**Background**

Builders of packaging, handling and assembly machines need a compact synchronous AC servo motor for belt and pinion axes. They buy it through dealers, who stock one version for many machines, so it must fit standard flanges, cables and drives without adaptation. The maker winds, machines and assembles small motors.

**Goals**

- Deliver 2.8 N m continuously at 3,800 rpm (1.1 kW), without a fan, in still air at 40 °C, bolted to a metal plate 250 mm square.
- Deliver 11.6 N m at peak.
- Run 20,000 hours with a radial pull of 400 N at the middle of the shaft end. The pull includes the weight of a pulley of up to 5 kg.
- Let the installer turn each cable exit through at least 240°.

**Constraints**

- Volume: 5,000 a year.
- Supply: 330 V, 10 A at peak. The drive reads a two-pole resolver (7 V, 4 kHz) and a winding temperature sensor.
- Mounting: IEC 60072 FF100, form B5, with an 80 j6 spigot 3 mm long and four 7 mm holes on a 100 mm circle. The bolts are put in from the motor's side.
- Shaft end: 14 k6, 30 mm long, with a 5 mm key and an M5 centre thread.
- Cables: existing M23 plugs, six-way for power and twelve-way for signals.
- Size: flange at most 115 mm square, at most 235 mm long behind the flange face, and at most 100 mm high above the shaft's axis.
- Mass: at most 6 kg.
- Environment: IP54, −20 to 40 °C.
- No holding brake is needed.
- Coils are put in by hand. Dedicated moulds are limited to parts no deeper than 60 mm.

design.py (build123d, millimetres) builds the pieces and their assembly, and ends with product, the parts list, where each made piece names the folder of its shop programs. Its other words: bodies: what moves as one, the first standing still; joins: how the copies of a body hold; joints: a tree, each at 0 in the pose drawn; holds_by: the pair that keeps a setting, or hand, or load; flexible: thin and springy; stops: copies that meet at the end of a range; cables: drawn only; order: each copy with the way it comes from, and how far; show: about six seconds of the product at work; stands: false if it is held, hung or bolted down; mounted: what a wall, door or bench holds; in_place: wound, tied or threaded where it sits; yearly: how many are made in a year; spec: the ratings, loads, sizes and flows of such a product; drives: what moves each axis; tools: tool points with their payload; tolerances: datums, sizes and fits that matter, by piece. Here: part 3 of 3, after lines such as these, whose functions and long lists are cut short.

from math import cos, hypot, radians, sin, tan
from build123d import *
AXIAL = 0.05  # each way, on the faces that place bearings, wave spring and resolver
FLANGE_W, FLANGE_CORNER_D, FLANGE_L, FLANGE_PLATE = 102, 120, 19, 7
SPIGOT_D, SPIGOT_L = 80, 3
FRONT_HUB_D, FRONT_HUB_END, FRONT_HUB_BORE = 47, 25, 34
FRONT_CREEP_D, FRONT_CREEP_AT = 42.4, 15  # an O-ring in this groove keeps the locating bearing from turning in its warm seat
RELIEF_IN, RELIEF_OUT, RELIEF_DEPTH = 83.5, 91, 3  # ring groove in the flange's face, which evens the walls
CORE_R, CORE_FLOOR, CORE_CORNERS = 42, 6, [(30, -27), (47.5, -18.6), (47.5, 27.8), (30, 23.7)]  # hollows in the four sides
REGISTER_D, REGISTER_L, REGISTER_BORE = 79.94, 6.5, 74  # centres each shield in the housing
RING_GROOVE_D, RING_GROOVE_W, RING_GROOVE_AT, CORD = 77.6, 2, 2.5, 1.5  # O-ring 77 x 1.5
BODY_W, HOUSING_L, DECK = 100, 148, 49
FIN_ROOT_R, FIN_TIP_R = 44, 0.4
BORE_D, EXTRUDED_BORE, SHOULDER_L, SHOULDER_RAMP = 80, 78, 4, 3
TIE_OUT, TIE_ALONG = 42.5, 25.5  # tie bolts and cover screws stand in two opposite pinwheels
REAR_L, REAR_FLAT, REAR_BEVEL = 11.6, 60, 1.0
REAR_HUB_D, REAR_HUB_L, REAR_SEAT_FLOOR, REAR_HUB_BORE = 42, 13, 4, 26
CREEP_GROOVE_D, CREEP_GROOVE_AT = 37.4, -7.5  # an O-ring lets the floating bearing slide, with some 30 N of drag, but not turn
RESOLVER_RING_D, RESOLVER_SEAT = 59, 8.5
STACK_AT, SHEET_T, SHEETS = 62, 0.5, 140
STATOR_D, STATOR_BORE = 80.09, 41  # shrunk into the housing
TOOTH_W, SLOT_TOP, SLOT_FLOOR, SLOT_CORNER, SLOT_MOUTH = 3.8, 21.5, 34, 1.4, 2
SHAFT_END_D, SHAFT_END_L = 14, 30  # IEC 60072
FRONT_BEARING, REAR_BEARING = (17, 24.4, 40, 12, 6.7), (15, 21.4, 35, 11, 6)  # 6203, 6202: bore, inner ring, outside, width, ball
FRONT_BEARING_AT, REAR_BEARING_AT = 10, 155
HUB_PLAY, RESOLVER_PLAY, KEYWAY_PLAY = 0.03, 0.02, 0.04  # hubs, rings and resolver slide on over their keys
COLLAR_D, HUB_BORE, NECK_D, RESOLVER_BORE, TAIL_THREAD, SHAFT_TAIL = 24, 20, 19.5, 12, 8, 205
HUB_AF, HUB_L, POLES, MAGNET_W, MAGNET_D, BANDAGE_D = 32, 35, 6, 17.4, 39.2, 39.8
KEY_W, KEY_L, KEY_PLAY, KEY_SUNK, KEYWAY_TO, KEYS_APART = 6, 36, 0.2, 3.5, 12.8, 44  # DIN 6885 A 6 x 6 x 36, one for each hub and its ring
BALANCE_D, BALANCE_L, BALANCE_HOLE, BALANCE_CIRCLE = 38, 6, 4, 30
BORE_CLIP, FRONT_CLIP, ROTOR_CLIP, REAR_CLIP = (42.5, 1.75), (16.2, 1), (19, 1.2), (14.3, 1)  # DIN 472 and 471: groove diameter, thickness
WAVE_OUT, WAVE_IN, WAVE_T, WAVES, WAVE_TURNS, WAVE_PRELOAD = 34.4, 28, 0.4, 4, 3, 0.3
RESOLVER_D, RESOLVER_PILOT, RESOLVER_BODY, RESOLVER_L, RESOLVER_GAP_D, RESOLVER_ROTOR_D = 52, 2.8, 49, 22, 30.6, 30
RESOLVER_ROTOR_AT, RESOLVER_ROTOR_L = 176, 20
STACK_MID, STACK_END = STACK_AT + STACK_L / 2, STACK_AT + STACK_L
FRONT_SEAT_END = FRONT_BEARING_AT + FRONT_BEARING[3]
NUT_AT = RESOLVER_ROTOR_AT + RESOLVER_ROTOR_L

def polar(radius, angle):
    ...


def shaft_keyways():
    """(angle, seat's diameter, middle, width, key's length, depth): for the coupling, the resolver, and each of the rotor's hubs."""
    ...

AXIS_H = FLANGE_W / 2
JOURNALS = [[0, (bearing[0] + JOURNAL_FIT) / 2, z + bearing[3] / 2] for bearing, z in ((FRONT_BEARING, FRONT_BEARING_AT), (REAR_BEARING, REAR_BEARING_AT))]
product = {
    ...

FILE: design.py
    # registers clear the housing's bore by 0.015 to 0.075; the four lengths that set the wave spring's room add up to 0.2 each way
    "tolerances": {
        "Flange shield": {"general": "ISO 2768-mK", "datums": [[TIE_OUT + 4, -TIE_ALONG, FLANGE_L], [SPIGOT_D / 2, 0, -SPIGOT_L / 2]],
                          "features": [{"at": [SPIGOT_D / 2, 0, -SPIGOT_L / 2], "size": [-0.007, 0.012]},  # j6
                                       {"at": [FRONT_BEARING[2] / 2, 0, FRONT_SEAT_END - 5], "size": "H7", "position": 0.03, "ra": 0.8},
                                       {"at": [REGISTER_D / 2, 0, FLANGE_L + 1], "size": "js7", "position": 0.04},
                                       {"at": [RING_GROOVE_D / 2, 0, FLANGE_L + RING_GROOVE_AT + 1], "size": "js9"},
                                       {"at": [FRONT_CREEP_D / 2, 0, FRONT_CREEP_AT + 1], "size": "JS9"},
                                       {"at": [BORE_CLIP[0] / 2 - 0.5, 0, FRONT_BEARING_AT], "place": AXIAL},
                                       {"at": [FRONT_HUB_BORE / 2 + 1, 0, FRONT_SEAT_END], "place": AXIAL},
                                       {"at": [RELIEF_OUT / 2 + 2, 0, 0], "place": AXIAL}]},
        "Rear shield": {"general": "ISO 2768-mK", "datums": [[FIN_ROOT_R, 0, 0], [REGISTER_D / 2, 0, -1]],
                        "features": [{"at": [REGISTER_D / 2, 0, -1], "size": "js7"},
                                     {"at": [RING_GROOVE_D / 2, 0, -RING_GROOVE_AT - 1], "size": "js9"},
                                     {"at": [REAR_BEARING[2] / 2, 0, 0], "size": "H7", "position": 0.03, "ra": 0.8},
                                     {"at": [CREEP_GROOVE_D / 2, 0, CREEP_GROOVE_AT + 1], "size": "JS9"},
                                     {"at": [RESOLVER_D / 2, 0, RESOLVER_SEAT + 1], "size": "JS7", "position": 0.04},
                                     {"at": [WAVE_IN / 2 + 1, 0, REAR_SEAT_FLOOR], "place": AXIAL},
                                     {"at": [RESOLVER_RING_D / 2 - 1, 0, REAR_L], "place": AXIAL}]},
        "Housing": {"general": "ISO 2768-mK", "datums": [[CORE_R, 0, HOUSING_L], [BORE_D / 2, 0, HOUSING_L / 2]],
                    "features": [{"at": [BORE_D / 2, 0, HOUSING_L / 2], "size": [-0.03, 0]},  # M7: at its loosest the fit has no grip left at 100 C, so the set screw keys the stack
                                 {"at": [BORE_D / 2, 0, REGISTER_L], "size": [-0.03, 0], "position": 0.04},
                                 {"at": [CORE_R, 0, 0], "place": AXIAL}]},
        "Stator lamination": {"datums": [[0, SLOT_FLOOR + 2, 0], [0, STATOR_D / 2, SHEET_T / 2]],
                              "features": [{"at": [0, STATOR_D / 2, SHEET_T / 2], "size": [-0.02, 0.08]}]},  # the blank grows as its die wears
        "Shaft": {"general": "ISO 2768-mK", "datums": [[0, FRONT_BEARING[0] / 2 + 1, FRONT_SEAT_END], *JOURNALS],
                  "features": [{"at": [-SHAFT_END_D / 2, 0, -SHAFT_END_L / 2], "size": [0.001, 0.012], "ra": 0.8},  # k6
                               *[{"at": seat, "size": "js5", "ra": 0.4} for seat in JOURNALS],
                               {"at": [0, (HUB_BORE - HUB_PLAY) / 2, STACK_MID], "size": "js6", "position": 0.02},
                               {"at": [0, (RESOLVER_BORE - RESOLVER_PLAY) / 2, NUT_AT - 3], "size": "js6", "position": 0.02},
                               *[{"at": [0, d / 2 + 0.5, z], "place": AXIAL} for d, z in ((SHAFT_END_D, 0), (REAR_BEARING[0], REAR_BEARING_AT), (RESOLVER_BORE, RESOLVER_ROTOR_AT))],
                               # keyways to DIN 6885, at their round ends: P9 for the output key, N9 for the others
                               *[{"at": [*polar(d / 2 - depth / 2, angle), middle + (length + KEY_PLAY) / 2], "size": [0, 0.03] if middle < 0 else [-0.03, 0]}
                                 for angle, d, middle, _, length, depth in shaft_keyways()]]},
        **{name: {"general": "ISO 2768-mK", "datums": [[0, HUB_BORE / 2 + 2, 0], [0, HUB_BORE / 2, length / 2]],
                  "features": [{"at": [0, HUB_BORE / 2, length / 2], "size": "JS7"}, {"at": [0, HUB_BORE / 2 + 2, length], "place": AXIAL},
                               *[{"at": [KEYWAY_TO - 1, hand * (KEY_W + KEYWAY_PLAY) / 2, length / 2], "place": 0.02} for hand in (1, -1)]]}
           for name, length in (("Rotor hub", HUB_L), ("Balance ring", BALANCE_L))},
    },
    "stands": False,
    "mounted": ["Flange shield-1"],
    "spec": {
        "grams": 5300, "volts": 330, "watts": 1100, "ip": 54, "rpm": 3800, "celsius": [-20, 40],
        "mates": [["Flange shield-1", "PCD 100"]],
        "loads": [{"on": "Shaft-1", "newtons": 400, "way": [0, 0, -1], "at": [-SHAFT_END_L / 2, 0, AXIS_H]}, {"joint": "shaft", "newton_metres": 11.6}],
    },
}
